Subject: Spraying drone for field crops

Hello,

We contract-spray crops for mid-sized farms and want our own agricultural spraying drone, about 2,000 a year. It is a middle-priced machine: cost matters, but not ahead of reliability.

It carries 16 L of liquid and sprays up to 10 L/min, with the drop size set from the ground in flight. It must hold its height over the crop and sense obstacles ahead.

It travels ready to fly on our trailers, so with everything spread and level it must fit a space 3.0 m by 1.4 m and 0.9 m high. For the shed, it must pack narrower by hand, without tools. Two people lift it, so keep it below 34 kg with battery and an empty tank.

Power comes from our plug-in pack: 48 V, 20 Ah, 6.7 kg, body 91 x 170 mm, good for 200 A steadily and 300 A for 30 s. Hovering and spraying with a full tank may draw 7.2 kW at most and must be possible for 6 minutes on one charge. For gusts we want a lift of 1.5 times the full take-off weight.

Crews fill it from either side through an opening of at least 80 mm, and clean the suction filter by hand in the field. The spraying equipment must come off the aircraft as one unit for washing and repair.

Everything gets wet with fertiliser and pesticide. The electronics must be sealed to IP67.

Please propose a design. Processes and suppliers are up to you.

Regards,
Field Equipment Purchasing

**Design reasoning**

## What the aircraft must lift

I estimate 28.7 kg with battery. With 16 kg of liquid, take-off is 44.7 kg, or 438 N. A lift of 1.5 times that is 658 N; I size for 700 N.

The pumps, atomisers and electronics take 18.6 A, or 0.9 kW. That leaves 6.3 kW for hovering, so rotor area inside the trailer space decides the layout.

## Rotor area inside 3.0 x 1.4 m

Hover power falls with the root of disc area. The alternatives fill the 1.4 m depth, with 60 mm between neighbouring tips, and are scaled at equal mass.

| Layout | Disc area | Hover and spray | Verdict |
|---|---|---|---|
| Two rotors side by side, 1,194 mm | 2.24 m² | 7.1 kW | chosen |
| Four rotors, 670 mm | 1.41 m² | 8.8 kW | over the limit |
| Six rotors, 670 mm | 2.12 m² | 7.3 kW | just over, with three times the motors and controllers |
| One main rotor, 1,400 mm | 1.54 m² | 8.4 kW before its tail rotor | over the limit |

Each rotor carries 219 N in hover. Ideal power is 219^1.5 / √(2 x 1.225 x 1.12) = 1.96 kW; at about 63% overall efficiency, that is 65 A from 48 V. The price of two rotors is that losing one loses the aircraft. So the flight controller holds it inside a programmed boundary, at no more than 10 m and 8 m/s, and brakes both rotors when one fails. It then falls for √(2 x 10 / 9.81) = 1.4 s. With 0.5 s for braking and 3 m/s from the sound rotor's last push, it lands within 1.9 x 11 = 21 m and may slide 12 m more. People stay 40 m outside the boundary.

An outer-rotor motor drives each rotor directly. At 70% rotor efficiency and 2,150 rpm, hover asks 1,960 / 0.7 / 225 = 12.4 N m of its 15. At 350 N and 2,800 rpm the same sum gives about 19 N m of its 24 peak.

## Steering with two rotors

Rotor speed difference gives roll, equal tilt gives pitch and opposite tilt gives yaw. Cyclic blade pitch would also steer, but puts many small joints in the spray. Each head instead tilts ±25° at 150°/s on one axis.

The hard load is gyroscopic: up to 73 N m at full rotor speed. Two bearings with centres 49 mm apart take 73 / 0.049 = 1.49 kN each, plus up to 204 N of thrust, against a static rating of 2.25 kN. A gear motor directly on the tilt shaft would share that load. Mine sits 46 mm lower and drives through two links on equal 35 mm arms, so it passes torque only.

The thrust line crosses the tilt axis, so thrust asks no servo torque. Rolling the aircraft does: 25°/s at full rotor speed gives 73 x 25 / 150 = 12 N m, the servo's rating. Its 24 N m peak covers 50°/s briefly. The flight controller keeps rolling within these two rates.

## Blades that fold and stay on

A blade pulls with about 6.2 kN at 2,800 rpm. Its eye is 46 mm across and 12 mm thick on a 16 mm bush: 6,200 / (30 x 12) = 17 MPa beside the bush. The hole's notch, fatigue and creep in moist nylon come on top and must be worked out before a spin test. Two 7075 plates hold the bushes, and PTFE washers let the blades fold against friction.

Nylon blades must be thick to stay stiff. I mould them round a core, so no wall is thick enough to form voids. Flutter should start above 3,400 rpm, which needs a test.

## An arm that folds without tools

At full thrust and tilt speed the folding joint sees 350 N x 0.554 m + 73 N m = 267 N m, which tries to open its lower edge. One latch in front and a hinge behind would both pull at mid height, 37 mm from the flange's upper edge, and share 7.2 kN. A grooved band instead grips the tapered flanges round the front, from near the top to near the bottom. A lever closes it past centre on an eccentric catch, and a sprung pin locks the lever.

The arm tube is 44.45 x 2 mm. Where it leaves its socket, stress is (350 x 512 + 73,000) / 2,709 = 93 MPa, against a yield of 276 MPa for 6061-T6. The cable ports lie farther out, but take the 73 N m whole on a weakened section; their notch stress and fatigue must still be worked out.

Inside the frame a nut plate spreads the moment. Over about 100 mm of shoulder depth, 278 N m becomes a 2.8 kN pull at the belly. The belly plate ties both shoulders through five 7 mm pegs a side, so its screws only hold it up. The pegs are milled in one set-up, because moulded spacing scatters too much for 7.3 mm holes.

## From filler to drops

The tank stands on a low tray across the skids, which keeps the height down. It has a filler on each side, and room above the 16 L mark for foam.

Two peristaltic pumps keep chemicals off every pump part but the tube and its fittings. At an estimated 7.4 ml a turn and 750 rpm, each gives 5.5 L/min. Fixed nozzles would tie drop size to flow. Spinning discs set it by speed: at 16,000 rpm, accelerating 0.092 kg/s to a 34 mm rim takes 0.18 N m of the motor's 0.19. The booms hang from the arms, so they do not tilt with the rotors.

## Materials and processes at 2,000 a year

Carbon fibre would save mass, but the limit is met without its lay-up labour.

| Pieces | Material | Process and what it asks |
|---|---|---|
| Frame, cradle, pump cases, boom halves | PA6-GF30 | injection moulding; draft, even walls |
| Blades | PA6-GF30 | two-shot moulding; reamed eyes |
| Hood, head caps | ASA | injection moulding |
| Sockets, bands, head mounts, servo housings, motor bases and bells | aluminium A380 | die casting; machined seats |
| Blade clamps, horns, links | aluminium 7075-T6 | laser cutting; drilled holes |
| Belly plate, tray, sensor bracket | aluminium 5052-H32 | laser cutting, bending where needed |
| Arm tubes | aluminium 6061-T6 | sawn stock, drilled |
| Skids | aluminium 6063-T6 | bent soft, then aged |
| Tilt shafts | stainless steel 420 | turned, hardened, ground |
| Tank | HDPE | rotation moulding; moulded-in inserts |
| Liquid seals | EPDM | die cutting |

Bought: motor magnetics, gear motors, atomiser motors, bearings, radars, camera, antennas, toggle latches, hoses and fittings. A nose radar looks ahead; a terrain radar measures height.

## Leads, hoses and build order

A 10 mm² pair runs from the battery socket through each arm to its controller. The pack may give 300 A for 30 s, but a lead that sheds no heat goes from 90 to 200 °C in about 17 s at that current. So the socket holds a 150 A fuse for each pair, specified to open within 15 s at 300 A. It carries full thrust: 125 A for the motor, 7 A for the atomiser and 1 A for the servo make 133 A. Three phase wires go on to the motor, with a loop for tilting. Boards are varnished and sit in closed housings, which most leads leave through rubber. Hoses run outside; the spray hoses are tied to the arms and booms.

Heads and arms are built as units, then pinned to the frame. The belly plate closes it after its leads are plugged in. Tank, pumps, tray, skids and cradle form the second module, held by four toggle latches. Blades and battery go on last.

## Against the brief

- **16 L:** met, at the tank's mark.
- **10 L/min:** 11 L/min calculated; to be tested.
- **Drop size in flight:** by disc speed; to be tested.
- **Height and obstacle sensing:** both radars fitted; to be tested.
- **Trailer space:** met, 2,714 x 1,194 x 807 mm with rotors level, inside 3,000 x 1,400 x 900.
- **Packing by hand:** met; booms, arms and blades fold without tools.
- **Below 34 kg:** met by estimate, 28.7 kg; to be weighed.
- **Lift:** just over 1.5 by calculation, as the controllers limit each motor to 125 A, or about 339 N at 48 V; to be tested. Below 46 V, as the pack runs down, it misses, so that limit must rise.
- **Pack fit:** its 91 x 170 mm body has 0.2 mm a side between guide ribs; whether that covers pack and moulding tolerances must be worked out. Full thrust takes about 250 A, and spraying adds 19 A, which is inside its 30 s rating.
- **7.2 kW and 6 minutes:** 7.1 kW and 20 Ah / 149 A = 8 minutes by estimate; to be tested.
- **Filling:** met, 88 mm clear on both sides for the 80 asked.
- **Filter by hand:** met with the tank empty; the sump nut comes off while the hoses stay on. Otherwise the tank drains over the hands, so the strainer needs a shut-off.
- **Removable unit:** missed; tank, pumps and skids come off together, but the booms and atomisers stay on the arms. Besides the latches and one plug, two hoses must be undone and their ties on the cradle cut. Each boom must come off its arm and leave with the tank, its hose attached. That takes a pivot that opens from outside, a sealed plug in its lead and clips instead of ties along the arm, and the added mass must fit the 0.1 kW spare in hover.
- **IP67 electronics:** missed with an arm folded, which opens the frame at its root until a bung is added there; otherwise to be tested; the controller cases, arm roots, battery socket, antennas and nose radar have no gaskets and are bedded in sealant.
- **Fertiliser and pesticide:** open; some solvents swell silicone pump tubes and EPDM seals, so both await the buyer's list of chemicals.
- **Reliability:** not shown; wearing parts need an endurance test.
- **Cost at 2,000 a year:** not costed.

Weak spots: below 300 A the motor feeds' fuses open slowly, and the leads rely on the controllers' current limits. The pack's electronic switch is the only one in the 48 V supply. So the crew lifts the pack out before filling the tank, which opens both motor feeds, and a label at each filler is to say so. The price is that the electronics restart after every fill. A frame swollen by moisture may have to be sprung into its belly plate at refitting; milling the pegs after moisture conditioning must be tried. Pegs, arm joints, tray, cradle and filler necks still need a load test.

I still have to work the filler labels, root bungs, strainer shut-off and detachable booms into the model that follows; they, the open points above and a trial of the flight controller's boundary hold up its release.

design.py (build123d, millimetres) builds the pieces and their assembly, and ends with product, the parts list, where each made piece names the folder of its shop programs. Its other words: bodies: what moves as one, the first standing still; joins: how the copies of a body hold; joints: a tree, each at 0 in the pose drawn; stops: copies that meet at the end of a range; loops: pins that close a linkage; cables: drawn only; order: each copy with the way it comes from, and how far; show: about six seconds of the product at work; carries: the load of its use; yearly: how many are made in a year; spec: the ratings, loads, sizes and flows of such a product; drives: what moves each axis; tools: tool points with their payload; balances: it walks, flies, swims or balances; harnesses: wires and cables with their ends, holds and runs, cut to length. Part 1 of 5:

FILE: design.py
"""Two-rotor tilting spray drone. Nose toward -x, left side toward -y, x = 0 under the rotor axes."""
import math
from collections import namedtuple
from functools import cache

from build123d import *


Bore = namedtuple("Bore", "at along d depth kind", defaults=[""])  # kind: drilled, "tap" or "ream"
PITCH = {2.5: 0.45, 3: 0.5, 4: 0.7, 5: 0.8, 6: 1, 8: 1.25, 12: 1.5}  # ISO 261: coarse, but M12 x 1.5 for the sump's elbows
CLEAR = {2.5: 2.9, 2.9: 3.2, 3: 3.4, 3.9: 4.3, 4: 4.5, 5: 5.5, 6: 6.6, 8: 8.4}
PILOT = {2.9: 2.3, 3.9: 3.1}  # for thread-forming screws
UP, DOWN, FORE, AFT, OUT, IN = (Vector(v) for v in ((0, 0, 1), (0, 0, -1), (-1, 0, 0), (1, 0, 0), (0, -1, 0), (0, 1, 0)))
DRAFT, SEAT_FIT, LEAD_IN = 1.5, 0.01, 0.5  # bearing seats are M7
INSERT_HOLE = 5.6  # for M4 inserts that are 6.3 over the knurl
BOARD_T, BOARD_R, BOARD_HOLE = 1.6, 3, 3.2


def way(heading, rise=0):
    """The unit vector that heads so many degrees from +x and rises so many above the level."""
    h, r = math.radians(heading), math.radians(rise)
    return Vector(math.cos(h) * math.cos(r), math.sin(h) * math.cos(r), math.sin(r))


def polar(r, angle):
    return r * math.cos(math.radians(angle)), r * math.sin(math.radians(angle))


def ring_of(r, count, start=0):
    return [polar(r, start + 360 * k / count) for k in range(count)]


def corners(dx, dy, x=0, y=0):
    return [(x - dx, y - dy), (x + dx, y - dy), (x + dx, y + dy), (x - dx, y + dy)]


def paired(points):
    """Points of the left side, then their twins on the right, in order round the outline."""
    return [*points, *((p[0], -p[1], *p[2:]) for p in points[::-1])]


def spot(frame, *p):
    return (frame * Pos(*p)).position


def aim(frame, *v):
    return spot(frame, *v) - frame.position


def frame_at(origin, x, z):
    return Plane(origin, x_dir=x, z_dir=z).location


def lean(height, angle=DRAFT):
    return height * math.tan(math.radians(angle))


# Skeleton, given for the left side
ROTOR_Y, ROTOR_R, TILT_Z, TILT = 760, 597, 701, 25
ROTOR_TURN = (138, 160)
ARM_ROOT, SWEEP, DIHEDRAL = (-110, -217, 438), 12, 16
ARM = frame_at(ARM_ROOT, way(SWEEP - 90, DIHEDRAL), way(SWEEP - 90, DIHEDRAL + 90))  # x along the arm, y aft, z up
ROOT = ARM * Plane.YZ.location  # x aft, y up, z along the arm
HEAD = Pos(0, -ROTOR_Y, TILT_Z)
SERVO = HEAD * Plane.XZ.location  # x aft, y up, z outboard along the tilt axis
BOOM_PIVOT, BOOM_YAW, BOOM_RAKE, BOOM_SPLAY, BOOM_STOW = (8, -644, 490), 22, 19.5, 16, 90  # it stows under the arm
KNUCKLE = frame_at(BOOM_PIVOT, way(BOOM_YAW, BOOM_RAKE - 90), way(BOOM_YAW, BOOM_RAKE))  # x down, y inboard, z aft along the pivot
BOOM = KNUCKLE * Rot(0, 0, -BOOM_SPLAY)

# Centre frame
FRAME_WALL, FRAME_Z, DECK_Z, BEAM_Z, RIDGE_Z, SHOULDER_Z = 3.5, 362, 414, 428, 462, 469
NOSE_X, FRONT_X, REAR_X, NOSE_Y, TUB_Y, BEAM_Y = -266, -187, 156, 62, 112, 115
BAY_X, BAY_Y = (36, 135), 88  # the battery's shaft
BATTERY_X, BATTERY_Y, BATTERY_Z, SOCKET_T = (40, 131), 85, (162, 474), 4
GUIDE_X, GUIDE_Y, GUIDE_PLAY, LIP_X = (51, 120), 62, 0.2, REAR_X + 4.6  # ribs that guide the battery, and the lip for its latch
BEAM_RIBS, RIB_SIZE = [(-36, 146, 420.5), (-36, -16, 395)], (2.4, 1.1)  # from, to, height; how far they stand out, half their thickness
SIDE_PLATE_T, BEAM_PLATE, BEAM_PLATE_SCREWS = 1.21, (41, 25), corners(36, 20.5)
NOSE_PLATE = [(-36, -14), (-15, -14), (-11, -24), (12, -24), (16, -14), (34, -14), (34, 16), (17, 16), (11, 8), (-7, 8), (-13, 16), (-36, 16)]
NOSE_PLATE_SCREWS = corners(25, 9, 2, 1)
ROOT_FACE, ROOT_FLANGE, ROOT_BOLT, ROOT_BORE, ROOT_PORT = -34, 6, 30.5, 46, 50
ROOT_PEGS, ROOT_PEG_D = paired([(-17, -33)]), 5  # clock the root socket on the frame
BELLY_FOAM = 1.2  # closed-cell, pressed by a third
CRADLE_PEG, PEG_H = (-30, -114), 1.5  # locates the payload in the belly plate
GASKET_T, SQUEEZE, BELLY_T, STANDOFF_D = 1, 0.8, 1.9, 7  # gaskets are drawn free, and sit at this share of their thickness
BELLY_Z = FRAME_Z - SQUEEZE * GASKET_T - BELLY_T
BELLY = paired([(NOSE_X - 0.5, -72), (FRONT_X - 0.5, -72), (FRONT_X - 0.5, -146), (-164, -219), (-70, -204), (-37, -125), (REAR_X + 0.5, -125)])
BELLY_SCREWS = paired([(-252, -65), (-206, -65), (-176, -160), (-134, -209), (-54, -150), (-20, -118), (78, -118), (138, -118)])
BELLY_PEGS = paired([(-171, -176), (-165, -194), (-66, -180), (-60, -165), (-48, -135)])  # by these the belly plate ties the shoulders together against the arms' lift
PEG_D, PEG_PLAY, PEG_STOCK, PEG_CORE, PEG_LEAD = 7, 0.3, 0.7, 2.5, (1, 30)  # moulded with stock and milled in one set-up; the lead-in's height and angle
PEG_TIP = BELLY_Z - PEG_H
BELLY_GROMMETS, SENSOR_LEADS = [(-228, 0), (12, 84)], [(0, -4), (0, 4)]
HOOD_POSTS, HOOD_DECKS = paired([(-250, -26, 448), (-110, -20, 485)]), (DECK_Z, RIDGE_Z, RIDGE_Z, DECK_Z)
HUB_AT, HUB_SIZE, HUB_HOLES = (-89, 0, 446), (37, 45), (32, 40)
BREATHER_AT, BREATHER_BORE, BREATHER_D = (-75, 0), 20, 29  # under the hood: gives the barometer the outside pressure
FLIGHT_X, FLIGHT_SIZE, FLIGHT_SCREWS, FLIGHT_PAD = -193, (46, 43), (39, 36), 2.5
FLIGHT_BOARD, FLIGHT_HOLES, FLIGHT_BOARD_Z, DAMPER_H = (39, 29), (35, 25), 18, 8
FLIGHT_FINS, FLIGHT_FIN_L = (5, 10.5, 16, 21.5), 32
SOCKET_X, SOCKET_SIZE, SOCKET_SCREWS = -2, (17, 44), (14, 54)
RADAR_AT, RADAR_D, RADAR_L, RADAR_SCREW_Y, RADAR_SCREW_Z = (-312, 0, 398), 90, 152, 36, 388
DOME, DOME_SCREWS, DOME_LEAD = Pos(-164, -158, SHOULDER_Z) * Rot(0, 0, 20), [(26, -11), (26, 11)], (36, 0)
WHIP_AT, WHIP_SCREWS = (-75, -92), [(-14, 0), (14, 0)]
LATCH_HOLES, LATCH_REACH, CATCH_HOLES = (-11, -36), 25, [(9.5, -7), (9.5, 7)]  # toggle latch 75 x 25 and its catch plate
LATCH_Z = 378
LATCHES = [frame_at((x - s * lean(LATCH_Z - FRAME_Z), y, LATCH_Z), way(h, DRAFT - 90), way(h, DRAFT)) for x, y, h, s in ((FRONT_X, -97, 180, -1), (REAR_X, -55, 0, 1))]
CHEEK_FACE = frame_at((FRONT_X, -118, FRAME_Z), way(288), way(198, DRAFT))  # the shoulder's slanted front
EYE_AT, EYE_PITCH = (44, 40), 40

# Hood: x, crown, half width of the top, half width at the skirt
HOOD_ROWS = [(-293, 448, 40, 47), (-266, 461, 42, 60), (-228, 477, 42, 60), (-170, 493, 42, 59), (-118, 502, 40, 71), (-76, 505, 31, 55), (-40, 503, 20, 30)]
HOOD_RIM = [(-300, 447), (-290, 441), (-278, 432), (-269, 420), (-216, 420), (-214, 462), (-170, 477), (-138, 482), (-116, 476), (-78, 489), (-34, 494)]  # upright at -215
HOOD_WALL = 2.4

# Sensor bracket and guard
BRACKET_T, BRACKET_Y, BRACKET_X, BRACKET_R = 1.9, 56, (-264, -194), 2
BRACKET_CHEEK = [(-194, 334), (-232, 286), (-262, 294), (-268, 318), (-292, 316), (-310, 334), (-292, 349), (-264, 349)]
BRACKET_WINDOW = [(-260, 342), (-214, 342), (-234, 318), (-256, 320)]
BRACKET_BOLTS = corners(22, 36, -229)
GUARD_D, GUARD_WALL, GUARD_R = 11.112, 1.2, 16.7
GUARD_TOP, GUARD_SLOPE, GUARD_DROP, GUARD_NOSE = (-197, 340), 52, 95, (-296, 296)
GUARD_Y = BRACKET_Y + GUARD_D / 2
GUARD_LEG = frame_at((GUARD_TOP[0], -GUARD_Y, GUARD_TOP[1]), way(180, -GUARD_SLOPE), OUT)
GUARD_PATH = paired([tuple(GUARD_LEG.position), tuple(spot(GUARD_LEG, GUARD_DROP)), (GUARD_NOSE[0], -GUARD_Y, GUARD_NOSE[1])])
GUARD_BOLTS = (12, 52)
TERRAIN = Pos(-295, 0, 330) * Rot(0, 48, 0)
CAMERA = Pos(-252, 0, 304)
SENSOR_SCREWS = (-8, 8)

# Cradle and skids
CRADLE_Z, CRADLE_TOP, CRADLE_WALL, CRADLE_Y, CRADLE_BEAM = 330, 356, 3, 129, 28
SKID_D, SKID_WALL, SKID_R = 25.4, 1.5, 56
LEG_MOUTH, LEG_IN = (231, -138, 265), 84
LEG_ANGLES = [(-1, 206, 45), (1, -17, 40.5)]  # end of the aircraft, heading, slope
LEG_EAR, LEG_BOLT, LEG_EAR_T, LEG_BACK = 20.5, -9, 7, 18
LEG_SCREW, LEG_CAP_T, LEG_INSERT, RIVET_NUT = -74, 3.9, 6, (7, 10, 1)  # the rivet nut's body, head and head height
LEGS = [frame_at((e * LEG_MOUTH[0], s * LEG_MOUTH[1], LEG_MOUTH[2]), way(s * h, -slope), way(s * h, 90 - slope)) for s in (1, -1) for e, h, slope in LEG_ANGLES]
SKID_Y, SKID_Z, SKID_BOLTS = 172, 85, (-68, -30)
SKID_FEET = [spot(leg, (LEG_MOUTH[2] - SKID_D / 2) / math.sin(math.radians(a[2]))) for leg, a in zip(LEGS, LEG_ANGLES)]
SKID_PATH = [spot(LEGS[0], -LEG_IN), SKID_FEET[0], *map(Vector, [(-248, -288, SKID_D / 2), (-112, -SKID_Y, SKID_Z), (14, -SKID_Y, SKID_Z), (156, -284, SKID_D / 2)]), SKID_FEET[1], spot(LEGS[1], -LEG_IN)]
TRAY_T, TRAY_R, TRAY_X, TRAY_DROP = 2.28, 2.5, (-92, -6), 23
TRAY_Z = SKID_Z + SKID_D / 2 + TRAY_T  # its upper face
TRAY_Y = SKID_Y + SKID_D / 2 + TRAY_T

# Tank: a point, heading and rise of each face of its left half
TANK_WALL, TANK_R, TANK_SEAM = 3, 14, 254
TANK_BOLTS, TANK_INSERT = paired([(-80, -148), (0, -136)]), (12, 12)  # moulded-in blind inserts
FILL_Z, FILL_X = 259, (-126, -90)  # the mark's upper edge is at 16 L; the room above is for foam and sloshing
TANK_FACES = [((0, 0, CRADLE_Z), 0, 90), ((0, 0, TRAY_Z), 0, -90), ((-208, 0, 258), 180, -5), ((-206, 0, 258), 180, 41), ((-133, -254, 258), 224, -5), ((0, -254, 258), 270, -2),
              ((0, -214, TRAY_Z), 270, -32), ((0, -254, 262), 270, 52), ((-85, -254, 258), 279, -3), ((35, 0, 258), 0, -3), ((35, 0, 258), 0, 4), ((-197, 0, 150), 160, -48)]
FILLER_LEAN = 18
FILLER = frame_at((6, -222, 332), AFT, way(270, 90 - FILLER_LEAN))
SWELL_ROWS = [(-40, -176, 196, 58), (-16, -183, 245, 66), (-2, -200, 285, 64)]  # centre and radius
SWELL_R, FILLER_BORE, FILLER_THREAD, CAP_D = 58, 89, 100, 120
NECK_H, NECK_COLLAR, NECK_LIP, NECK_PITCH, SKIRT = 18, 2, 3.3, 4, 18  # a coarse thread: three turns take a cap off
SUMP_X, SUMP_THREAD, SUMP_Z, SUMP_BORE, SUMP_PORTS = -42, 80, TRAY_Z - NECK_H, 50, (-16, 16)
SEAL_T, SUMP_PLATE, LEVEL_HOLE = 1.5, 3, 16
SUMP_STUB, FEED_STUB = (12, 10), (8, 6)  # the elbows' threads and their lengths
LEVEL = frame_at((35 - lean(258 - 132, 3), -30, 132), IN, way(0, -3))

# Pumps and payload hub
PUMP = Pos(98, -125, TRAY_Z)
TRACK_R, PUMP_H, PUMP_WALL, PUMP_REAR, PUMP_LID = 32, 31, 3.2, 54, 4
PUMP_PLAN = [(-44, -36, 13), (PUMP_REAR, -36, 5), (PUMP_REAR, 36, 5), (-44, 36, 13)]
PUMP_BOLTS = [(-33, -25), (-33, 25), (47, 0)]
TUBE_D, TUBE_BORE, TUBE_R, TUBE_Z, FITTING_NECK, PUMP_END = 14, 9, 24.7, 17, (12, 5), 5
ROLLER_D, ROLLER_L, ROLLER_R, ROLLER_PIN, CARRIER_T, CARRIER_Z = 18, 19.6, 18.8, 6, 3.04, PUMP_WALL + 1.05  # on the flange of the floor's bush
PUMP_SHAFT, PUMP_FLAT, PUMP_SCREWS = 8, 3, ring_of(17.5, 4, 45)
PAYLOAD_AT, PAYLOAD_BOARD, PAYLOAD_HOLES, PAYLOAD_EARS, PAYLOAD_BOARD_Z = (103, 0), (24, 41), (20, 37), (-56, 56), 3.5
PAYLOAD_SIZE, PAYLOAD_H, PAYLOAD_WALL, PAYLOAD_PORT = (30.8, 47.8), 54, 2.4, (18, 39)

# Arm and its folding root
ARM_D, ARM_WALL, ARM_SPAN, BOND = 44.45, 2, (5, 552), 0.1
FLANGE_R, FLANGE_T, FLANGE_TAPER, GROOVE_R, SLEEVE_D, SLEEVE_L = 37, 4, 15, 32.6, 53, 44
HINGE_X, HINGE_PIN, HINGE_R, HINGE_EAR, HINGE_SPAN, HEEL, FOLD = 47, 8, 8, 15.8, 24.8, 12, 90
LUG_Y, LUG_Z, LUG_R, BAND_W, BAND_R, BAND_ARC, BAND_EYE, BAND_PIN = 47, -17.5, 9, 10, 43.5, (106, 256), (-22, 44), (10, 55)
LEVER_T, PAST_CENTRE, CATCH_D, CATCH_L, CATCH_THROW = 6.35, 4, 11, 7.6, 0.8  # turning the eccentric catch sets the band's grip
PLUNGER_AT, PLUNGER_PIN, PLUNGER_LIFT = (15, 47.5), 4, 5  # the lever's safety catch: a sprung pin that drops into the root socket
ROOT_SEAL = (58, 2)  # O-ring
ARM_PINS, ARM_PEGS, ARM_PORTS, PORT_D = (28, 520), (373.2, 504.8), (410, 446, 482), 25
BUMPER_SPAN = (106, 134)

# Motor controller on the arm
SADDLE_SPAN, SADDLE_W, SADDLE_TOP, SADDLE_LOW, SADDLE_WALL, SADDLE_DRAFT = (370, 508), 32, 42, -28, 2.5, 2
RAIL_SPAN, RAIL_W, RAIL_LOW, RAIL_T = (396, 504), 26, -41.2, 4.2
SADDLE_BAND, SADDLE_BAND_Z, VENT_Z = 0.8, 17, 33
CASE_CEILING, CASE_SCREWS, CASE_SCREW_Z, LENS_L = 40, (412, 478), 29, 24
ESC_X, ESC_BOARD, ESC_HOLES, ESC_PAD, THERMAL_T, LAMP_X = 440, (59, 22), (55, 18), 1, 1.2, 385
KNUCKLE_SCREWS = [(453, -18), (452, 0)]

# Tilt head, about the tilt axis
SERVO_DROP, HORN_ARM = 46, 35
SERVO_SPAN, SERVO_W, SERVO_LOW, SERVO_TOP, SERVO_WALL, SERVO_SEAM, SERVO_FLAT = (-44, 46), 28, -84, -20, 3, 24, 27.1
TRUNNION_SPAN, TRUNNION_D, TILT_SHAFT, TILT_BEARING = (-32, SERVO_SEAM), 36, 15, (15, 28, 7, 19.2)  # 6902: the rotor's gyroscopic moment, 73 N m at most, asks 1.7 of its 2.25 kN
TRUNNION_NECK, GUSSET_T, GUSSET_EDGE = 7.6, 5, [(SERVO_W - 0.5, SERVO_TOP - 5), (17, 5)]  # a gusset under each bearing ties the trunnion to both side walls
SERVO_BANDS, SERVO_BAND_T = [(-40, -26), (SERVO_SEAM, 38)], 1.5
MOUNT_BOLTS, MOUNT_BOLT_Y, MOUNT_SPAN, MOUNT_TOP, MOUNT_W = (-33, 31), -76, (-48, 44), -61, 33
GEAR_D, GEAR_L, GEAR_SCREWS = 42, 78, ring_of(17.5, 4, 45)
HORN_Z, HORN_T, HORN_SHAFT, HORN_FLAT, LINK_T, LINK_PIN = -56, 7.94, 12, 4.5, 4.76, 5
HORN_R, HORN_SLOT, PINCH_SCREWS, LINK_BUSH = 12, (22, 2.8), [(-10, 0), (10, 0)], (7, 4)
LINK_Z = HORN_Z - HORN_T - 6  # under the heads of the links' pins
SEAT_TOP, SEAT_T, SEAT_LEG, SEAT_BOLTS, SHIM_T, SEAT_SPIGOT = 22, 6, 8, corners(22, 22), 2, 2
CAP_RIM, CAP_FACE, CAP_WALL, CAP_SCREWS = 50, 94, 2.2, [(-28, -33), (28, -33)]
DRIVER_BOARD, DRIVER_HOLES, DRIVER_Z = (23.5, 22), [(-17, 0), (17, 0)], 42
SERVO_LID, SERVO_LID_SCREWS, SERVO_LEAD = 65, [(-22.5, -78.5), (22.5, -78.5)], (-11, 57)  # the cover that seals the driver under the vented cap

# Main motor, from its underside
MOTOR = HEAD * Pos(0, 0, SEAT_TOP)
MOTOR_R, YOKE_R, MAGNET_R, STATOR_R, HUB_R, HUB_H = 67, 64, 61, 60.3, 24, 38
MOTOR_BEARING, BEARING_Z, END_SHIM = (17, 40, 12, 24.4), (4, 26), 0.3  # 6203; the shim is selected to take up the end play
GUARD_RING_T, RING_SCREWS = 0.91, ring_of(61, 6, 15)
YOKE_SPAN, WEB_TOP, VANE_TOP, COVER_T, FLANGE_SPAN, BELL_TOP = (6, 39), 42, 47, 1.9, (39.5, 46), 51
SPIGOT_D, CLAMP_SCREWS, COVER_SCREWS, STATOR_SCREWS = 14, ring_of(14, 4, 45), ring_of(56, 4, 30), ring_of(32, 4)
LOWER_T, UPPER_T, ROOT_T, SLIP_T, BLADE_PIVOT, CLAMP_L, BUSH_D, TRIM_X = 7.94, 4.76, 12, 1.5, 58, 172, 16, 80
CLAMP_GAP = ROOT_T + 2 * SLIP_T
BLADE_Z = BELL_TOP + LOWER_T + CLAMP_GAP / 2
CLAMP_TOP = BLADE_Z + CLAMP_GAP / 2 + UPPER_T
# Blade: distance from its pivot, chord, pitch angle, thickness, leading edge ahead and above, roundness
# Its thickness keeps flutter and divergence above 3400 rpm in moist nylon
BLADE_ROWS = [(10, 34, 0, 11.2, 17, 0, 1), (32, 44, 4, 11.4, 21, 2, 0.9), (62, 63, 19, 12, 24, 10, 0.45), (102, 93, 23, 11.5, 31, 15, 0), (165, 90, 19, 10.4, 32, 15, 0), (260, 76, 14, 8.4, 28, 12, 0),
              (370, 61, 11, 6, 23, 9, 0), (465, 48, 9, 3.8, 17, 7, 0), (518, 38, 8, 2.6, 11, 5, 0), (ROTOR_R - BLADE_PIVOT, 22, 8, 2, -1, 1, 0)]
EYE_R = 23  # 6.2 kN at 2800 rpm: 17 MPa beside the bush, 32 MPa on it

# Boom and atomiser
BOOM_HEAD, BOOM_FACE, BOOM_W, BOOM_WALL, BOOM_FOOT, BOOM_L = 42, 25, 19, 2.5, 266, 346
BOOM_NECK = ring_of(27 / math.sqrt(3), 6)  # the atomiser motor's hexagon
BOOM_SCREWS, BOOM_CABLE, HOSE_SIDE = [(62, -8), (170, 8), (240, -8), (302, 9)], 34, 30
BOOM_RECESS = (205, 28, 10, 6)  # in the front half: middle, half length, half width, depth
STOP_R, STOP_ARC, STOP_H = (11, 19), 60, 2.5  # two lugs end the boom's swing
KNUCKLE_D, KNUCKLE_L, KNUCKLE_FLOOR, KNUCKLE_SIDES = 46, 60, 30.5, (-24, 26)
TAB = KNUCKLE * Pos(0, KNUCKLE_SIDES[0], -BOOM_FACE) * Rot(90 - DRAFT, 0, 0)  # the bracket's outboard face
TAB_PLAN, TAB_SCREWS, TAB_T = [(-27, -3), (-38, 33), (10, 36)], [(-28, 11), (-29, 26)], 1.9
SPINNER = BOOM * Rot(HOSE_SIDE, 0, 0) * frame_at((376, 0, 0), UP, AFT)  # the atomiser motor's face: x aft, z down the boom
COLLAR_D, COLLAR_H, COLLAR_PORT, COLLAR_SCREWS = 50, 14, (28.5, 0, 6.5), [(0, -17), (0, 17)]
COLLAR = SPINNER * Pos(0, 0, SQUEEZE * GASKET_T)
DISC_D, DISC_Z, DISC_SHAFT, DISC_FLAT = 68, 18.5, 5, 2

# Sockets on the boards
HUB_SOCKETS = {"supply": (25, 18), "payload": (25, -18), "left": (-5, 37), "right": (-5, -37), "flight": (-26, 9), "nose": (-26, -9), "terrain": (-26, 26), "camera": (-26, -26)}
FLIGHT_SOCKETS = {"hub": (23.5, 0), "satellite": (-10, 20), "radio": (20, 20)}
PAYLOAD_SOCKETS = {"supply": (12, 7), "left": (12, -25.5), "right": (12, 25.5), "level": (12, -11.5)}
DRIVER_SOCKETS = {"supply": (-14, -17.3), "motor": (9.5, -17.8)}
ESC_SOCKETS, WIRE_HOLES = {"hub": (-2.8, 0), "atomiser": (4.9, 0), "servo": (13.2, 0)}, (4.5, 5.3)
ROTOR_AMPS, PHASE_AMPS, PUMP_AMPS, DISC_AMPS = 65, 81, 2.1, 7  # hovering with 16 L, and spraying at full flow
SUPPLY_HOLES, PHASE_HOLES = [(0, -4.6), (0, 4.6)], [(-6.5, -4.6), (1.5, 0), (-6.5, 4.6)]  # from the middles of the tube's ports


# Features
CUT, KEEP = Mode.SUBTRACT, Mode.INTERSECT


def outline(points, r=0):
    """The sketch of a polygon with round corners; a third number at a corner is its own radius."""
    if sum(a[0] * b[1] - a[1] * b[0] for a, b in zip(points, [*points[1:], points[0]])) < 0:
        points = points[::-1]
    with BuildSketch() as sketch:
        Polygon(*(p[:2] for p in points), align=None)
        for p in points:
            if radius := p[2] if len(p) > 2 else r:
                fillet(sketch.vertices().sort_by_distance((*p[:2], 0))[0], radius)
    return sketch.sketch.face()


def hull(*circles):
    """The sketch of a link round two circles (x, y, radius)."""
    (x0, y0, r0), (x1, y1, r1) = circles
    mid, half = math.degrees(math.atan2(y1 - y0, x1 - x0)), math.degrees(math.acos((r0 - r1) / math.hypot(x1 - x0, y1 - y0)))
    a, b = ([Vector(x, y) + way(mid + k) * r for k in turns] for (x, y, r), turns in zip(circles, ((half, 180, -half), (-half, 0, half))))
    return Face(Wire([Edge.make_three_point_arc(*a), Edge.make_line(a[2], b[0]), Edge.make_three_point_arc(*b), Edge.make_line(b[2], a[0])]))


def flatted(d, flat, both=False):
    """The sketch of a shaft with one flat or two, at that distance from its axis."""
    with BuildSketch() as sketch:
        Circle(d / 2)
        with Locations((0, 0 if both else flat - d)):
            Rectangle(2 * d, 2 * (flat if both else d), mode=KEEP)
    return sketch.sketch.face()


def prism(face, z0, z1, draft=0):
    """A sketch extruded from z0 to z1; with draft it narrows on the way."""
    solid = Solid.extrude_taper(face, (0, 0, abs(z1 - z0)), draft) if draft else Solid.extrude(face, (0, 0, abs(z1 - z0)))
    return Pos(0, 0, z0) * (solid if z1 > z0 else solid.mirror(Plane.XY))


def pad(face, z0, z1, draft=0, on=Pos(), mode=Mode.ADD):
    add(on * prism(face, z0, z1, draft), mode=mode)


def pocket(face, z0, z1, draft=0, on=Pos()):
    pad(face, z0, z1, draft, on, CUT)


def cone(at, along, d, length, draft=0):
    plane = Plane(at, z_dir=along)
    return Solid.make_cone(d / 2, d / 2 - lean(length, draft), length, plane) if draft else Solid.make_cylinder(d / 2, length, plane)


def bosses(points, d, z0, z1, draft=0, on=Pos(), mode=Mode.ADD):
    """Round bosses, d across at z0."""
    add([on * cone((*p[:2], z0), UP if z1 > z0 else DOWN, d, abs(z1 - z0), draft) for p in points], mode=mode)


def holes(points, d, z0, z1, draft=0, on=Pos()):
    bosses(points, d, z0, z1, draft, on, CUT)


def lead_in(at, along, d):
    """The chamfer at the mouth of a bore."""
    add(cone(at, along, d + 2 * LEAD_IN, 2 * LEAD_IN, 45), mode=CUT)


MIDDLE = [(0, 0)]


def spun(profile, arc=360):
    return Solid.revolve(Plane.XZ * outline(profile), arc, Axis.Z)


def turned(profile, on=Pos(), mode=Mode.ADD):
    """A profile of (radius, z) revolved about z."""
    add(on * spun(profile), mode=mode)


def drilled_depth(bore):
    """How deep the drill's full diameter goes: past the thread or the reamed length."""
    return bore.depth + {"tap": 2 * PITCH.get(bore.d, 0), "ream": 1, "": 0}[bore.kind]


def drill_point(d):
    return 0.3 * d if d <= 25 else 0  # larger drills are flat


def drill(bores):
    for b in bores:
        r, deep = (b.d - PITCH[b.d] * 1 if b.kind == "tap" else b.d) / 2, drilled_depth(b)
        thread = [(b.d / 2, b.depth), (r, b.depth)] if b.kind == "tap" else []
        yield Plane(b.at, z_dir=b.along).location * spun([(0, -0.6), (b.d / 2, -0.6), *thread, (r, deep), (0, deep + drill_point(2 * r))])


def drilling(bores):
    add(list(drill(bores)), mode=CUT)


def behind(at, normal, size=3000):
    """All that lies behind a plane."""
    return Plane(at, z_dir=normal).location * Pos(-size / 2, -size / 2, -size) * Solid.make_box(size, size, size)


def faceted(faces, r, wall=0):
    """A block bounded by flat faces (point, heading, rise) and blended with radius r; with wall, the room inside it."""
    block = Pos(-1000, -1000, -1000) * Solid.make_box(2000, 2000, 2000)
    for at, heading, rise in faces:
        normal = way(heading, rise)
        block = block.split(Plane(Vector(at) - normal * r, z_dir=normal), Keep.BOTTOM)
    return block.offset_3d(None, r - wall, kind=Kind.ARC)


def box_faces(x0, x1, y0, y1, z0, z1, draft=DRAFT):
    """The faces of a drafted box that has these sizes at z0 and runs on below it."""
    return [((x0, 0, z0), 180, draft), ((x1, 0, z0), 0, draft), ((0, y0, z0), 270, draft), ((0, y1, z0), 90, draft), ((0, 0, z1), 0, 90), ((0, 0, z0 - 30), 0, -90)]


def twin(v):
    return Vector(Vector(v).X, -Vector(v).Y, Vector(v).Z)


def twins(bores):
    return [b._replace(at=twin(b.at), along=twin(b.along)) for b in bores]


def both_sides(bores):
    return bores + twins(bores)


def bore_on(frame, x, y, z, d, depth, kind=""):
    """A hole that goes in against the frame's z."""
    return Bore(spot(frame, x, y, z), aim(frame, 0, 0, -1), d, depth, kind)


def mirrored(part):
    with BuildPart() as other:
        add(part.mirror(Plane.XZ))
    return other.part


def bent_tube(points, d, wall, r):
    with BuildPart() as tube:
        with BuildLine():
            path = FilletPolyline(*points, radius=r)
        with BuildSketch(Plane(points[0], z_dir=Vector(points[1]) - Vector(points[0]))):
            Circle(d / 2)
            Circle(d / 2 - wall, mode=CUT)
        sweep(path=path)
    return tube.part


def channel(half, top, low, t, r):
    """The section of a sheet with both edges bent down."""
    return outline([(-half, low), (-half, top, r + t), (half, top, r + t), (half, low), (half - t, low), (half - t, top - t, r), (t - half, top - t, r), (t - half, low)])


ALONG_X, ACROSS = Plane.YZ.location, Plane.XZ.location  # sketch planes: (y, z) extruded along x; (x, z) extruded along -y


# Centre frame and what it carries
def frame_blocks(wall):
    end = (spot(ARM, ROOT_FACE), SWEEP - 90, DIHEDRAL)
    shoulder = faceted([*box_faces(FRONT_X, -44, -260, -50, FRAME_Z, SHOULDER_Z), end, (CHEEK_FACE.position, 198, DRAFT), ((-44, -120, FRAME_Z), 338, DRAFT), ((FRONT_X, 0, 432), 180, 28), ((0, -52, 440), 90, 40)], 9, wall)
    beam = faceted(box_faces(-70, REAR_X, -BEAM_Y, -BAY_Y, FRAME_Z, BEAM_Z), 6, wall)
    return [faceted(box_faces(-178, BAY_X[0], -TUB_Y, TUB_Y, FRAME_Z, DECK_Z), 7, wall), faceted(box_faces(NOSE_X, -150, -NOSE_Y, NOSE_Y, FRAME_Z, DECK_Z), 8, wall),
            faceted(box_faces(-142, -38, -100, 100, FRAME_Z, RIDGE_Z), 8, wall), faceted(box_faces(BAY_X[1], REAR_X, -104, 104, FRAME_Z, BEAM_Z - 4), 5, wall),
            shoulder, shoulder.mirror(Plane.XZ), beam, beam.mirror(Plane.XZ)]


def side_face(x, half, z):
    """A place on the left wall of a block that is so wide at the frame's foot."""
    return frame_at((x, lean(z - FRAME_Z) - half, z), AFT, way(270, DRAFT))


BEAM_FACE, NOSE_SIDE = side_face(28, BEAM_Y, 393.5), side_face(-229, NOSE_Y, 391.5)
PLATE_SEATS = [face * Pos(p) for face, points in ((BEAM_FACE, BEAM_PLATE_SCREWS), (NOSE_SIDE, NOSE_PLATE_SCREWS)) for p in points]
NOSE_FACE = frame_at((NOSE_X + lean(RADAR_SCREW_Z - FRAME_Z), 0, RADAR_SCREW_Z), OUT, way(180, DRAFT))
FRAME_INSERTS = [*(latch * Pos(x, 0) for latch in LATCHES for x in LATCH_HOLES), *(CHEEK_FACE * Pos(EYE_AT) * Pos(s * EYE_PITCH / 2, 0) for s in (-1, 1))]
FRAME_HOLES = [bore_on(NOSE_FACE, 0, 0, 0, 18, 5), *both_sides([
    bore_on(ROOT, 0, 0, ROOT_FACE, ROOT_PORT, FRAME_WALL + 0.5), *(bore_on(ROOT, x, y, ROOT_FACE, CLEAR[5], 4) for x, y in corners(ROOT_BOLT, ROOT_BOLT)), bore_on(NOSE_FACE, RADAR_SCREW_Y, 0, 0, CLEAR[4], 5),
    bore_on(ROOT, 0, -LUG_Y, ROOT_FACE, BAND_PIN[0] + 0.2, 4), *(bore_on(ROOT, x, y, ROOT_FACE, ROOT_PEG_D, 4) for x, y in ROOT_PEGS),
    *(bore_on(seat, 0, 0, 0, INSERT_HOLE, 5) for seat in FRAME_INSERTS), *(bore_on(seat, 0, 0, 0, PILOT[2.9], 6) for seat in PLATE_SEATS)])]
DOME_HOLES, WHIP_HOLES = ([tuple(spot(at, *p))[:2] for p in screws] for at, screws in ((DOME, DOME_SCREWS), (Pos(WHIP_AT), WHIP_SCREWS)))
AERIAL_LEADS = [tuple(spot(DOME, *DOME_LEAD))[:2], WHIP_AT]
FLIGHT_WINDOW, SOCKET_WINDOW = corners(33, 27, FLIGHT_X), corners(SOCKET_SIZE[0] + 0.5, SOCKET_SIZE[1] + 0.5, SOCKET_X)


def shoulder_arch():  # carries the side beam's web on through the shoulder
    web = prism(outline(corners(100, 2, -115, FRAME_WALL - BEAM_Y)), SHOULDER_Z, FRAME_Z, 0.6) & frame_blocks(1)[4]
    return web - ACROSS * prism(outline([(-176, FRAME_Z - 1), (-168, 424, 14), (-92, 424, 30), (-56, FRAME_Z - 1)]), 0, 200)


def battery_guides():
    """Eight ribs, each sloped off at its top to lead the pack in."""
    for x, y, heading in [*((x, s * BATTERY_Y, 90 * s) for x in GUIDE_X for s in (-1, 1)), *((x, s * GUIDE_Y, h) for x, h in zip(BATTERY_X, (180, 0)) for s in (-1, 1))]:
        top = DECK_Z - 8 if heading == 180 else BEAM_Z - 10
        rib = prism(outline(corners(3.4, 1.5, 3.4 + GUIDE_PLAY)), FRAME_Z, top, 0.55)
        yield Pos(x, y) * Rot(0, 0, heading) * rib.split(Plane((6, 0, top), z_dir=way(180, 35)), Keep.BOTTOM)


def make_centre_frame(machined=True):
    with BuildPart() as frame:
        for block in frame_blocks(0):
            add(block)
        split(bisect_by=Plane.XY.offset(FRAME_Z))
        pad(outline(BELLY, 5), FRAME_Z, FRAME_Z + 2.8)
        pocket(outline(corners((BAY_X[1] - BAY_X[0]) / 2 - 0.5, BAY_Y - 0.5, sum(BAY_X) / 2), 3), FRAME_Z + 4, FRAME_Z - 1, DRAFT)
        bosses(BELLY_SCREWS, 9.5, FRAME_Z + 1, FRAME_Z + 14, DRAFT)
        for x, y in BELLY_SCREWS[5:-5]:  # these run out into the side beams
            pad(hull((x, y, 4.8), (x, math.copysign(BEAM_Y - 3, y), 5.1)), FRAME_Z + 1, FRAME_Z + 14, DRAFT)
        add(list(battery_guides()))
        for x0, x1, z in BEAM_RIBS:
            rib = Pos(side_face((x0 + x1) / 2, BEAM_Y, z).position) * ACROSS * prism(outline(corners((x1 - x0) / 2, RIB_SIZE[1])), -1, RIB_SIZE[0], DRAFT)
            add([rib, rib.mirror(Plane.XZ)])
        for room in frame_blocks(FRAME_WALL):
            add(room, mode=CUT)
        for face, points, roof in ((BEAM_FACE, BEAM_PLATE_SCREWS, BEAM_Z), (NOSE_SIDE, NOSE_PLATE_SCREWS, DECK_Z)):  # pillars for the side plates' screws
            bosses(paired([tuple(spot(face, x, y, -5.4))[:2] for x, y in points[:2]]), 6.4, roof - 2.5, FRAME_Z + 5, 0.55)
        arch = shoulder_arch()
        add([arch, arch.mirror(Plane.XZ)])
        hub_posts = corners(*HUB_HOLES, *HUB_AT[:2])
        bosses(hub_posts, 6.2, RIDGE_Z - 1, HUB_AT[2], 0.6)
        holes(hub_posts, PILOT[2.9] + 0.1, HUB_AT[2], HUB_AT[2] + 10.5, 0.6)
        bosses(BELLY_SCREWS, STANDOFF_D, FRAME_Z, BELLY_Z + BELLY_T, DRAFT)  # the screws draw down onto these, which set the gaskets' squeeze
        bosses(corners(*FLIGHT_SCREWS, FLIGHT_X), STANDOFF_D + 0.6, DECK_Z, DECK_Z + SQUEEZE * FLIGHT_PAD, DRAFT)
        holes(BELLY_SCREWS, PILOT[3.9] + 0.1, BELLY_Z + BELLY_T, FRAME_Z + 11.5, 0.6)
        if machined:
            bosses(BELLY_PEGS, PEG_D, PEG_TIP + PEG_LEAD[0], FRAME_Z)
            bosses(BELLY_PEGS, PEG_D, PEG_TIP + PEG_LEAD[0], PEG_TIP, PEG_LEAD[1])  # their tips lead the plate on
        else:
            bosses(BELLY_PEGS, PEG_D + 2 * PEG_STOCK, PEG_TIP, FRAME_Z, -0.6)
        holes(BELLY_PEGS, PEG_CORE, PEG_TIP, FRAME_Z, DRAFT)
        holes([BREATHER_AT], BREATHER_BORE, RIDGE_Z, RIDGE_Z - 5, DRAFT)
        for window in (FLIGHT_WINDOW, SOCKET_WINDOW):
            pocket(outline(window, 4), DECK_Z + 1, DECK_Z - 5, DRAFT)
        holes(corners(*FLIGHT_SCREWS, FLIGHT_X), CLEAR[4], DECK_Z - 5, DECK_Z + FLIGHT_PAD)
        holes(corners(*SOCKET_SCREWS, SOCKET_X), CLEAR[4], DECK_Z - 5, DECK_Z + 1)
        for post, deck in zip(HOOD_POSTS, HOOD_DECKS):  # hollow towers for the hood
            bosses([post], 16.5, deck - 1, post[2], DRAFT)
            holes([post], 11, deck - 5, post[2] - FRAME_WALL, DRAFT)
            holes([post], CLEAR[3.9], deck, post[2])
        holes(paired(DOME_HOLES + WHIP_HOLES), CLEAR[4], SHOULDER_Z - 5, SHOULDER_Z + 1)
        holes(paired(AERIAL_LEADS), 8, SHOULDER_Z + 1, SHOULDER_Z - 5, DRAFT)
        if machined:
            drilling(FRAME_HOLES)
    return frame.part


def belly_sheet(t, hole):
    pad(outline(BELLY, 5), 0, t)
    pocket(outline(corners((BAY_X[1] - BAY_X[0]) / 2 - 0.5, BAY_Y - 0.5, sum(BAY_X) / 2), 3), 0, t)
    holes(BELLY_SCREWS, hole, 0, t)


def make_belly_plate():
    with BuildPart() as plate:
        belly_sheet(BELLY_T, CLEAR[3.9] + 0.8)  # the screws' cored pilots move with the frame's shrinkage
        pad(outline(corners(4, 18, LIP_X - 4), 1.5), 0, BELLY_T)  # lip for the battery's latch
        holes(BELLY_PEGS, PEG_D + PEG_PLAY, 0, BELLY_T)
        holes(BELLY_GROMMETS, 20, 0, BELLY_T)
        holes(BRACKET_BOLTS, CLEAR[4], 0, BELLY_T)
        holes(paired([CRADLE_PEG]), CLEAR[6], 0, BELLY_T)
    return plate.part


def make_belly_gasket():
    with BuildPart() as gasket:
        belly_sheet(BELLY_FOAM, STANDOFF_D + 0.4)
        holes(BELLY_PEGS, PEG_D + 0.4, 0, BELLY_FOAM)
        pocket(outline(paired([(-259, -56), (-176, -56), (-176, -126), (-152, -200), (-84, -188), (-52, -104), (29, -104)]), 5), 0, BELLY_FOAM)
    return gasket.part


def side_plate(plan, screws):
    with BuildPart() as plate:
        pad(outline(plan, 2.5), 0, SIDE_PLATE_T)
        holes(screws, CLEAR[2.9], 0, SIDE_PLATE_T)
    return plate.part


def make_beam_plate():
    return side_plate(corners(*BEAM_PLATE), BEAM_PLATE_SCREWS)


def make_nose_plate():  # cut away round two screws of the belly plate
    return side_plate(NOSE_PLATE, NOSE_PLATE_SCREWS)


NUT_PLATE_T, NUT_PLATE_W, NUT_PLATE_FOOT = 7.94, 36, 64
NUT_PLATE_HOLES = [*(Bore((x, y, NUT_PLATE_T), DOWN, 5, 10, "tap") for x, y in corners(ROOT_BOLT, ROOT_BOLT)), Bore((0, -LUG_Y, NUT_PLATE_T), DOWN, 8, 11, "tap")]


def make_nut_plate(machined=True):  # spreads the arm's moment inside the shoulder
    half, foot = NUT_PLATE_W, NUT_PLATE_FOOT
    with BuildPart() as plate:
        pad(outline([(-half, -foot), (half, -foot), (half, half), (-half, half)], 6), 0, NUT_PLATE_T)  # its foot bears beside both cheeks, and anchors the band's pin
        holes(MIDDLE, ROOT_BORE + 10, 0, NUT_PLATE_T)
        if machined:
            drilling(NUT_PLATE_HOLES)
    return plate.part


@cache
def hood_body(wall=0):
    sections = []
    for x, crown, top, skirt in HOOD_ROWS:
        edge, hip = Vector(x, top - 0.3 * wall, crown - 4 - wall), Vector(x, skirt - wall, crown - 4 - 0.62 * (skirt - top) - 0.55 * wall)
        foot = Vector(x, hip.Y + lean(hip.Z - 400, 4), 400)
        line = [edge, hip, foot, twin(foot), twin(hip), twin(edge)]
        sections.append(Wire([*(Edge.make_line(a, b) for a, b in zip(line, line[1:])), Edge.make_three_point_arc(twin(edge), (x, 0, crown - wall), edge)]))
    return Solid.make_loft(sections)


def under_hood_rim():
    return ACROSS * prism(outline([(-400, 300), (-400, HOOD_RIM[0][1]), *HOOD_RIM, (100, HOOD_RIM[-1][1]), (100, 300)]), -200, 200)


def make_hood():
    with BuildPart() as hood:
        add(hood_body())
        add(under_hood_rim(), mode=CUT)
        split(bisect_by=Plane((HOOD_ROWS[0][0] + 1, 0, 440), z_dir=way(0, -3)))
        split(bisect_by=Plane((HOOD_ROWS[-1][0] - 1, 0, 494), z_dir=way(180, -3)))
        add(hood_body(HOOD_WALL).cut(*(cone(p, UP, 7.2, 40, -0.6) for p in HOOD_POSTS)), mode=CUT)
        add([cone(p, UP, PILOT[3.9] + 0.1, 14, 0.6) for p in HOOD_POSTS], mode=CUT)
    return hood.part


FLIGHT_CASE_HOLES = [*(Bore((x, y, 0), UP, 4, 8, "tap") for x, y in corners(*FLIGHT_SCREWS)), *(Bore((x, y, FLIGHT_BOARD_Z), UP, 3, 5.3, "tap") for x, y in corners(*FLIGHT_HOLES))]


def make_flight_case(machined=True):
    (dx, dy), high, wall = FLIGHT_SIZE, 26, 2.5
    x, notch = (u - 4 for u in FLIGHT_SCREWS)
    with BuildPart() as case:
        pad(outline(corners(dx, dy), 8), 0, high, 2)
        for y in range(-36, 37, 6):  # cooling fins, tallest in the middle
            pad(outline(corners(dx - 5 if abs(y) < 33 else x - 1, 1.3, 0, y), 0.9), high - 1, high + 15 - abs(y) / 3.6, DRAFT)
        for z in FLIGHT_FINS:  # and level ones along both sides
            for s in (-1, 1):
                pad(outline(corners(FLIGHT_FIN_L, 1.2, 0, z), 0.8), s * (dy - 1.5), s * (dy + 3), 2, ACROSS)
        for size in ((dx - wall, notch), (x, dy - wall)):
            pocket(outline(corners(*size), 2), 0, high - wall, 2)
        holes(corners(FLIGHT_SCREWS[0] + 0.4, FLIGHT_SCREWS[1] + 0.4), 7, high, 15, 2.5)
        bosses(corners(*FLIGHT_HOLES), 7, high - 1, FLIGHT_BOARD_Z, 3)
        if machined:
            drilling(FLIGHT_CASE_HOLES)
        else:
            holes(corners(*FLIGHT_SCREWS), 3.1, 0, 8.5, 2)
    return case.part


def make_flight_pad():  # seals the case
    with BuildPart() as cushion:
        pad(outline(corners(*FLIGHT_SIZE), 8), 0, FLIGHT_PAD)
        pocket(outline(corners(36, 29), 4), 0, FLIGHT_PAD)
        holes(corners(*FLIGHT_SCREWS), STANDOFF_D + 1, 0, FLIGHT_PAD)
    return cushion.part


def bare_board(size, screws, wires=()):
    with BuildPart() as board:
        pad(outline(corners(*size), BOARD_R), 0, BOARD_T)
        holes(screws, BOARD_HOLE, 0, BOARD_T)
        for points, d in zip(wires, WIRE_HOLES):
            holes(points, d, 0, BOARD_T)
    return board.part


def make_flight_board():
    return bare_board(FLIGHT_BOARD, corners(*FLIGHT_HOLES))


def make_hub_board():
    return bare_board(HUB_SIZE, corners(*HUB_HOLES))


def make_controller_board():
    return bare_board(ESC_BOARD, corners(*ESC_HOLES), [[(port - ESC_X + x, y) for x, y in row] for port, row in zip(ARM_PORTS[::2], (SUPPLY_HOLES, PHASE_HOLES))])


def make_servo_board():
    return bare_board(DRIVER_BOARD, DRIVER_HOLES)


def make_payload_board():
    return bare_board(PAYLOAD_BOARD, corners(*PAYLOAD_HOLES))


CHEEK_HOLES = [(p.X, p.Z) for p in (*(spot(GUARD_LEG, x) for x in GUARD_BOLTS), *(spot(unit, x) for unit in (TERRAIN, CAMERA) for x in SENSOR_SCREWS))]


def make_sensor_bracket():
    low = BELLY_Z - BRACKET_T - BRACKET_R - 2
    with BuildPart() as bracket:
        pad(channel(BRACKET_Y, BELLY_Z, low, BRACKET_T, BRACKET_R), *BRACKET_X, on=ALONG_X)
        for y in (-BRACKET_Y, BRACKET_Y - BRACKET_T):
            pad(outline([(BRACKET_X[0], low, 0), (BRACKET_X[1], low, 0), *BRACKET_CHEEK], 3), y, y + BRACKET_T, on=ACROSS)
        pocket(outline(BRACKET_WINDOW, 3), -BRACKET_Y, BRACKET_Y, on=ACROSS)
        holes(CHEEK_HOLES, CLEAR[4], -BRACKET_Y, BRACKET_Y, on=ACROSS)
        holes(BRACKET_BOLTS, CLEAR[4], BELLY_Z, low)
        holes(BELLY_GROMMETS[:1], 32, BELLY_Z, low)
    return bracket.part


GUARD_HOLES = both_sides([bore_on(GUARD_LEG, x, 0, GUARD_D / 2, CLEAR[4], GUARD_D + 1) for x in GUARD_BOLTS])


def make_guard():  # stainless, as aluminium cracks in bends this tight
    with BuildPart() as guard:
        add(bent_tube(GUARD_PATH, GUARD_D, GUARD_WALL, GUARD_R))
        drilling(GUARD_HOLES)
    return guard.part


# Payload module
def cradle_parting():
    """All that lies under the cradle's rim: level round the ring, and sloping along each leg."""
    roof = behind((0, 0, CRADLE_Z), UP)
    for leg in LEGS:
        roof = roof.split(Plane(leg), Keep.BOTTOM)
    return roof


def leg_plan(leg):
    """The upright frame at a leg's mouth, and the leg's slope."""
    along = aim(leg, 1)
    return frame_at(leg.position, (along.X, along.Y, 0), UP), math.degrees(math.asin(-along.Z))


def leg_block(leg, wall):
    plan, slope = leg_plan(leg)
    back = way(0, 90 - slope) * LEG_BACK
    faces = [((8, 0, 0), 0, 2), ((-102, 0, 65), 180, 2), ((0, -17.5, 0), 278, 2), ((0, 17.5, 0), 82, 2), (back, 0, 90 - slope), ((0, 0, CRADLE_TOP - LEG_MOUTH[2]), 0, 90), ((0, 0, -40), 0, -90)]
    return plan * faceted(faces, 6, wall)

CRADLE_INSERTS = [latch * Pos(LATCH_REACH + x, y) for latch in LATCHES for x, y in CATCH_HOLES]
CRADLE_HOLES = [*(bore_on(leg, LEG_BOLT, y, LEG_EAR_T, CLEAR[4], LEG_EAR_T + 1) for leg in LEGS for y in (-LEG_EAR, LEG_EAR)), *(bore_on(leg, LEG_SCREW, 0, LEG_BACK, CLEAR[5], 7) for leg in LEGS),
                *both_sides([bore_on(seat, 0, 0, 0, INSERT_HOLE, 4) for seat in CRADLE_INSERTS])]
CRADLE_SEATS = paired([(-54, -150), (138, -118)])  # cups that take four screw heads of the belly plate


def make_cradle(machined=True):
    low = CRADLE_Z - 30
    front, rear, side, wall = FRONT_X - lean(FRAME_Z - low), REAR_X + lean(FRAME_Z - low), CRADLE_Y + 1, CRADLE_WALL

    def ring(inset):
        return outline(paired([(front + inset, inset - side), (-122 + inset, inset - side), (-118 + inset, inset - 160), (-44 - inset, inset - 160), (-40 - inset, inset - side), (rear - inset, inset - side)]), 7 - inset / 2)

    def opening(inset):
        x0, x1 = FRONT_X + CRADLE_BEAM - inset, BAY_X[1] + inset
        return prism(outline(corners((x1 - x0) / 2, CRADLE_Y - CRADLE_BEAM + inset, (x0 + x1) / 2), 8 + inset), CRADLE_TOP + 1, low - 1, DRAFT)

    with BuildPart() as room:
        pad(ring(wall), low, CRADLE_TOP - wall, DRAFT)
        for leg in LEGS:
            add(leg_block(leg, wall))
        add(opening(wall), mode=CUT)
        for x in (-130, -84, -30, 20, 70, 116):  # ribs
            pocket(outline(corners(1.4, 170, x)), CRADLE_TOP, CRADLE_Z + 2, 0.6)
        for y in (-70, -25, 25, 70):
            pocket(outline(corners(200, 1.4, 0, y)), CRADLE_TOP, CRADLE_Z + 2, 0.6)
        for leg in LEGS:
            plan, seat = leg_plan(leg)[0], leg * Pos(LEG_SCREW, 0, SKID_D / 2 + RIVET_NUT[2])
            at = (plan.inverse() * seat).position.X
            for x in (-14, at + 7, at - 7):  # saddles for the tube, and a seat for its rivet nut
                pocket(outline(corners(1.7, 40, x)), 40 - x, -10 - x, 0.6, plan)
            add((plan * prism(outline(corners(7, 6, at)), 80, 40, 0.6)).split(Plane(seat), Keep.TOP), mode=CUT)
        for s in (-1, 1):
            pocket(outline(corners(30, 16.5, FRONT_X - 28, s * LATCHES[0].position.Y)), CRADLE_TOP + 1, CRADLE_Z + 2, DRAFT)
    with BuildPart() as cradle:
        pad(ring(0), low, CRADLE_TOP, DRAFT)
        for leg in LEGS:
            block = leg_block(leg, 0)
            if leg.position.X < 0:  # a notch for the catch plate
                notch = LATCHES[0] * prism(outline([(0, -14.4), (LATCH_REACH + 17, -13.2), (LATCH_REACH + 17, 13.2), (0, 14.4)]), 0, 40)
                block -= notch if leg.position.Y < 0 else notch.mirror(Plane.XZ)
            add(block)
            ears = leg_plan(leg)[0] * prism(outline(corners(10.5, LEG_EAR + 7.5, -3.5), 6), -12, 30, 2)
            add(ears.split(Plane(leg * Pos(0, 0, LEG_EAR_T)), Keep.BOTTOM))
        add(opening(0), mode=CUT)
        add(room.part, mode=CUT)
        add(cradle_parting(), mode=CUT)
        add([cone(spot(leg, -LEG_IN - 0.5), aim(leg, 1), SKID_D, LEG_IN + 30) for leg in LEGS], mode=CUT)
        for leg in LEGS:  # room for the bolt heads
            for y in (-LEG_EAR - 1.5, LEG_EAR + 1.5):
                add((leg_plan(leg)[0] * prism(outline(corners(9, 6.5, 3, y), 4), 40, -5, 1)).split(Plane(leg * Pos(0, 0, LEG_EAR_T)), Keep.TOP), mode=CUT)
        bosses(CRADLE_SEATS + paired([(-172, -62)]), 13, CRADLE_TOP - 1, BELLY_Z, 3)
        bosses(paired([CRADLE_PEG]), 6.2, CRADLE_TOP - 1, BELLY_Z + PEG_H, DRAFT)
        holes(CRADLE_SEATS + paired([(-172, -62)]), 8, BELLY_Z, CRADLE_TOP - 0.3, 2)
        if machined:
            drilling(CRADLE_HOLES)
    return cradle.part


LEG_CAP_HOLES = [(LEG_BOLT, y) for y in (-LEG_EAR, LEG_EAR)]


def make_leg_cap():
    x0, x1 = LEG_BOLT - 13, LEG_BOLT + 11
    with BuildPart() as cap:
        add(cone((x0, 0, 0), AFT, SKID_D + 6, x1 - x0))
        pad(outline(corners((x1 - x0) / 2, LEG_EAR + 6, (x0 + x1) / 2)), 0, LEG_CAP_T)
        pad(outline(corners((x1 - x0) / 2 - 0.2, LEG_EAR + 5.5, (x0 + x1) / 2), 5), 0, 20, DRAFT, mode=KEEP)
        add(cone((x0, 0, 0), AFT, SKID_D, x1 - x0), mode=CUT)
        bosses(LEG_CAP_HOLES, 10.8, 1, LEG_INSERT, DRAFT)
        holes(LEG_CAP_HOLES, INSERT_HOLE, 0, 10)
    return cap.part


SKID_HOLES = [Bore((x, -SKID_Y - SKID_D / 2, SKID_Z), IN, CLEAR[5], SKID_D + 1) for x in SKID_BOLTS] + [bore_on(leg, LEG_SCREW, 0, SKID_D / 2, RIVET_NUT[0], 3) for leg in LEGS[:2]]


@cache
def make_left_skid():
    with BuildPart() as skid:
        add(bent_tube(SKID_PATH, SKID_D, SKID_WALL, SKID_R))
        drilling(SKID_HOLES)
    return skid.part


def make_right_skid():
    return mirrored(make_left_skid())


TRAY_DECK = [(TRAY_X[1], -150, 6), (40, -150, 6), (52, -162, 6), (152, -162, 5)]
TRAY_WINDOWS = [corners(24, 38, SUMP_X - 5, s * 100) for s in (-1, 1)] + [corners(12, 70, 52)]
TRAY_HOLES = paired([tuple(spot(PUMP, *p))[:2] for p in PUMP_BOLTS]) + [(PAYLOAD_AT[0], y) for y in PAYLOAD_EARS]


def make_tank_tray():
    edge = TRAY_Y - 10
    with BuildPart() as tray:
        pad(channel(TRAY_Y, TRAY_Z, TRAY_Z - TRAY_DROP, TRAY_T, TRAY_R), *TRAY_X, on=ALONG_X)
        pad(outline(paired([(TRAY_X[0], -edge), (TRAY_X[1], -edge), *TRAY_DECK])), TRAY_Z - TRAY_T, TRAY_Z)  # carries the pumps
        for window in TRAY_WINDOWS:
            pocket(outline(window, 10), TRAY_Z - TRAY_T, TRAY_Z)
        pocket(hull((SUMP_X, 0, SUMP_THREAD / 2 + 3), (SUMP_X + 30, 0, SUMP_THREAD / 2 + 3)), TRAY_Z - TRAY_T, TRAY_Z)
        holes(TRAY_HOLES, CLEAR[4], TRAY_Z - TRAY_T, TRAY_Z)
        holes(TANK_BOLTS, 8, TRAY_Z - TRAY_T, TRAY_Z)
        holes([(x, SKID_Z) for x in SKID_BOLTS], CLEAR[5], -TRAY_Y, TRAY_Y, on=ACROSS)
    return tray.part


@cache
def tank_body(wall=0):
    block = faceted([*TANK_FACES, ((0, 3 * TANK_R, 0), 90, 0)], TANK_R)
    with BuildPart() as swell:  # the corner swells out to carry the filler
        add(Solid.make_loft([*(Pos(row[:3]) * Wire.make_circle(row[3]) for row in SWELL_ROWS), FILLER * Wire.make_circle(SWELL_R)]))
        fillet(swell.faces().filter_by(GeomType.PLANE).sort_by(Axis.Z)[-1].edges(), 4.5)
    with BuildPart() as half:
        add([block, swell.part])
        fillet([e for e in half.edges() if all(s.shell().distance_to(e @ 0.5) < 0.01 for s in (block, swell.part))], 10)
    with BuildPart() as body:
        add(half.solid().offset_3d(None, -wall, kind=Kind.ARC) if wall else half.part)
        split(bisect_by=Plane.XZ)
        mirror(about=Plane.XZ)
        r, deep = TANK_INSERT[0] / 2 + wall, TANK_INSERT[1] + wall
        for x, y in TANK_BOLTS:
            turned([(0, 0), (r, 0), (r - lean(deep), deep, 1 + wall), (0, deep)], Pos(x, y, TRAY_Z), CUT)
        if not wall:
            for s in (-1, 1):
                pad(outline(corners((FILL_X[1] - FILL_X[0]) / 2, 2, sum(FILL_X) / 2, s * 252.8), 1.5), TANK_SEAM, FILL_Z, 3)
    return body.part


TANK_HOLES = [bore_on(LEVEL, 0, 0, 0, LEVEL_HOLE, 5), Bore((SUMP_X, 0, TRAY_Z), UP, SUMP_BORE, 5)]


def make_tank():
    with BuildPart() as tank:
        add(tank_body())
        add(tank_body(TANK_WALL), mode=CUT)
        mouth = FILLER * cone((0, 0, 1), DOWN, FILLER_BORE, TANK_WALL + 2)
        add([mouth, mouth.mirror(Plane.XZ)], mode=CUT)
        drilling(TANK_HOLES)
    return tank.part


RUN_OUT, THREAD_DEPTH, CAP_MOUTH, SEAL_INSET = NECK_PITCH, 0.54 * NECK_PITCH, 1 - SKIRT, 5
NECK_LIPS, NECK_STUB = {FILLER_THREAD: NECK_LIP, SUMP_THREAD: NECK_LIP - SUMP_PLATE}, 5.5  # the stub is for the lathe's jaws
THREAD_WALL = 3.6  # of a cap, behind its thread


def tank_neck(thread, machined):  # hot-plate welded to the tank; its thread is chased
    r, top, foot = thread / 2, NECK_H - NECK_LIPS[thread], 0 if machined else -NECK_STUB
    with BuildPart() as neck:
        turned([(r - 5.6 - lean(foot, 0.65), foot), (r + 0.05 - lean(foot, 0.65), foot), (r + 0.05 - lean(top, 0.65), top), (r - 3.1, top), (r - 3.2, NECK_H), (r - 5.6 - lean(NECK_H, 0.65), NECK_H)])
    return neck.part


def make_filler_neck(machined=True):
    return tank_neck(FILLER_THREAD, machined)


def make_sump_neck(machined=True):
    return tank_neck(SUMP_THREAD, machined)


def cap_bore(thread, machined):
    """The inside of a cap whose ceiling lies at z = 0 and whose skirt hangs below it."""
    r, core, mouth = thread / 2, thread / 2 - THREAD_DEPTH, CAP_MOUTH
    return [(0, 0), (core, 0), *([(core + lean(RUN_OUT, 0.6), -RUN_OUT), (r, -RUN_OUT), (r, mouth)] if machined else [(core - lean(mouth, 0.6), mouth)]), (r + 0.2, mouth), (r + 0.4, -SKIRT)]


def make_filler_cap(machined=True):
    r, rim = FILLER_THREAD / 2, CAP_D / 2
    with BuildPart() as cap:
        turned([*cap_bore(FILLER_THREAD, machined), (r + THREAD_WALL, -SKIRT), (r + THREAD_WALL + 0.3, 0), (rim - 3, 0), (rim - 2.4, -SKIRT), (rim, -SKIRT), (rim - 0.5, 3, 3), (46, 3), (45, 2.4), (0, 2.4)])
        holes(MIDDLE, 8, -1, 4)  # for the vent
    return cap.part


SUMP_HOLES = [Bore((0, y, SUMP_STUB[1]), DOWN, SUMP_STUB[0], SUMP_STUB[1] + 3.5, "tap") for y in SUMP_PORTS]


def make_sump_plate(machined=True):  # keeps its hoses while the nut is undone to clean the strainer
    with BuildPart() as plate:
        bosses(MIDDLE, SUMP_THREAD - SEAL_INSET, 0, SUMP_PLATE, DRAFT)
        bosses([(0, y) for y in SUMP_PORTS], 20, 2, SUMP_STUB[1], 2)
        if machined:
            drilling(SUMP_HOLES)
        else:
            holes([(0, y) for y in SUMP_PORTS], SUMP_STUB[0] - 2, SUMP_STUB[1], 0, 1)
    return plate.part
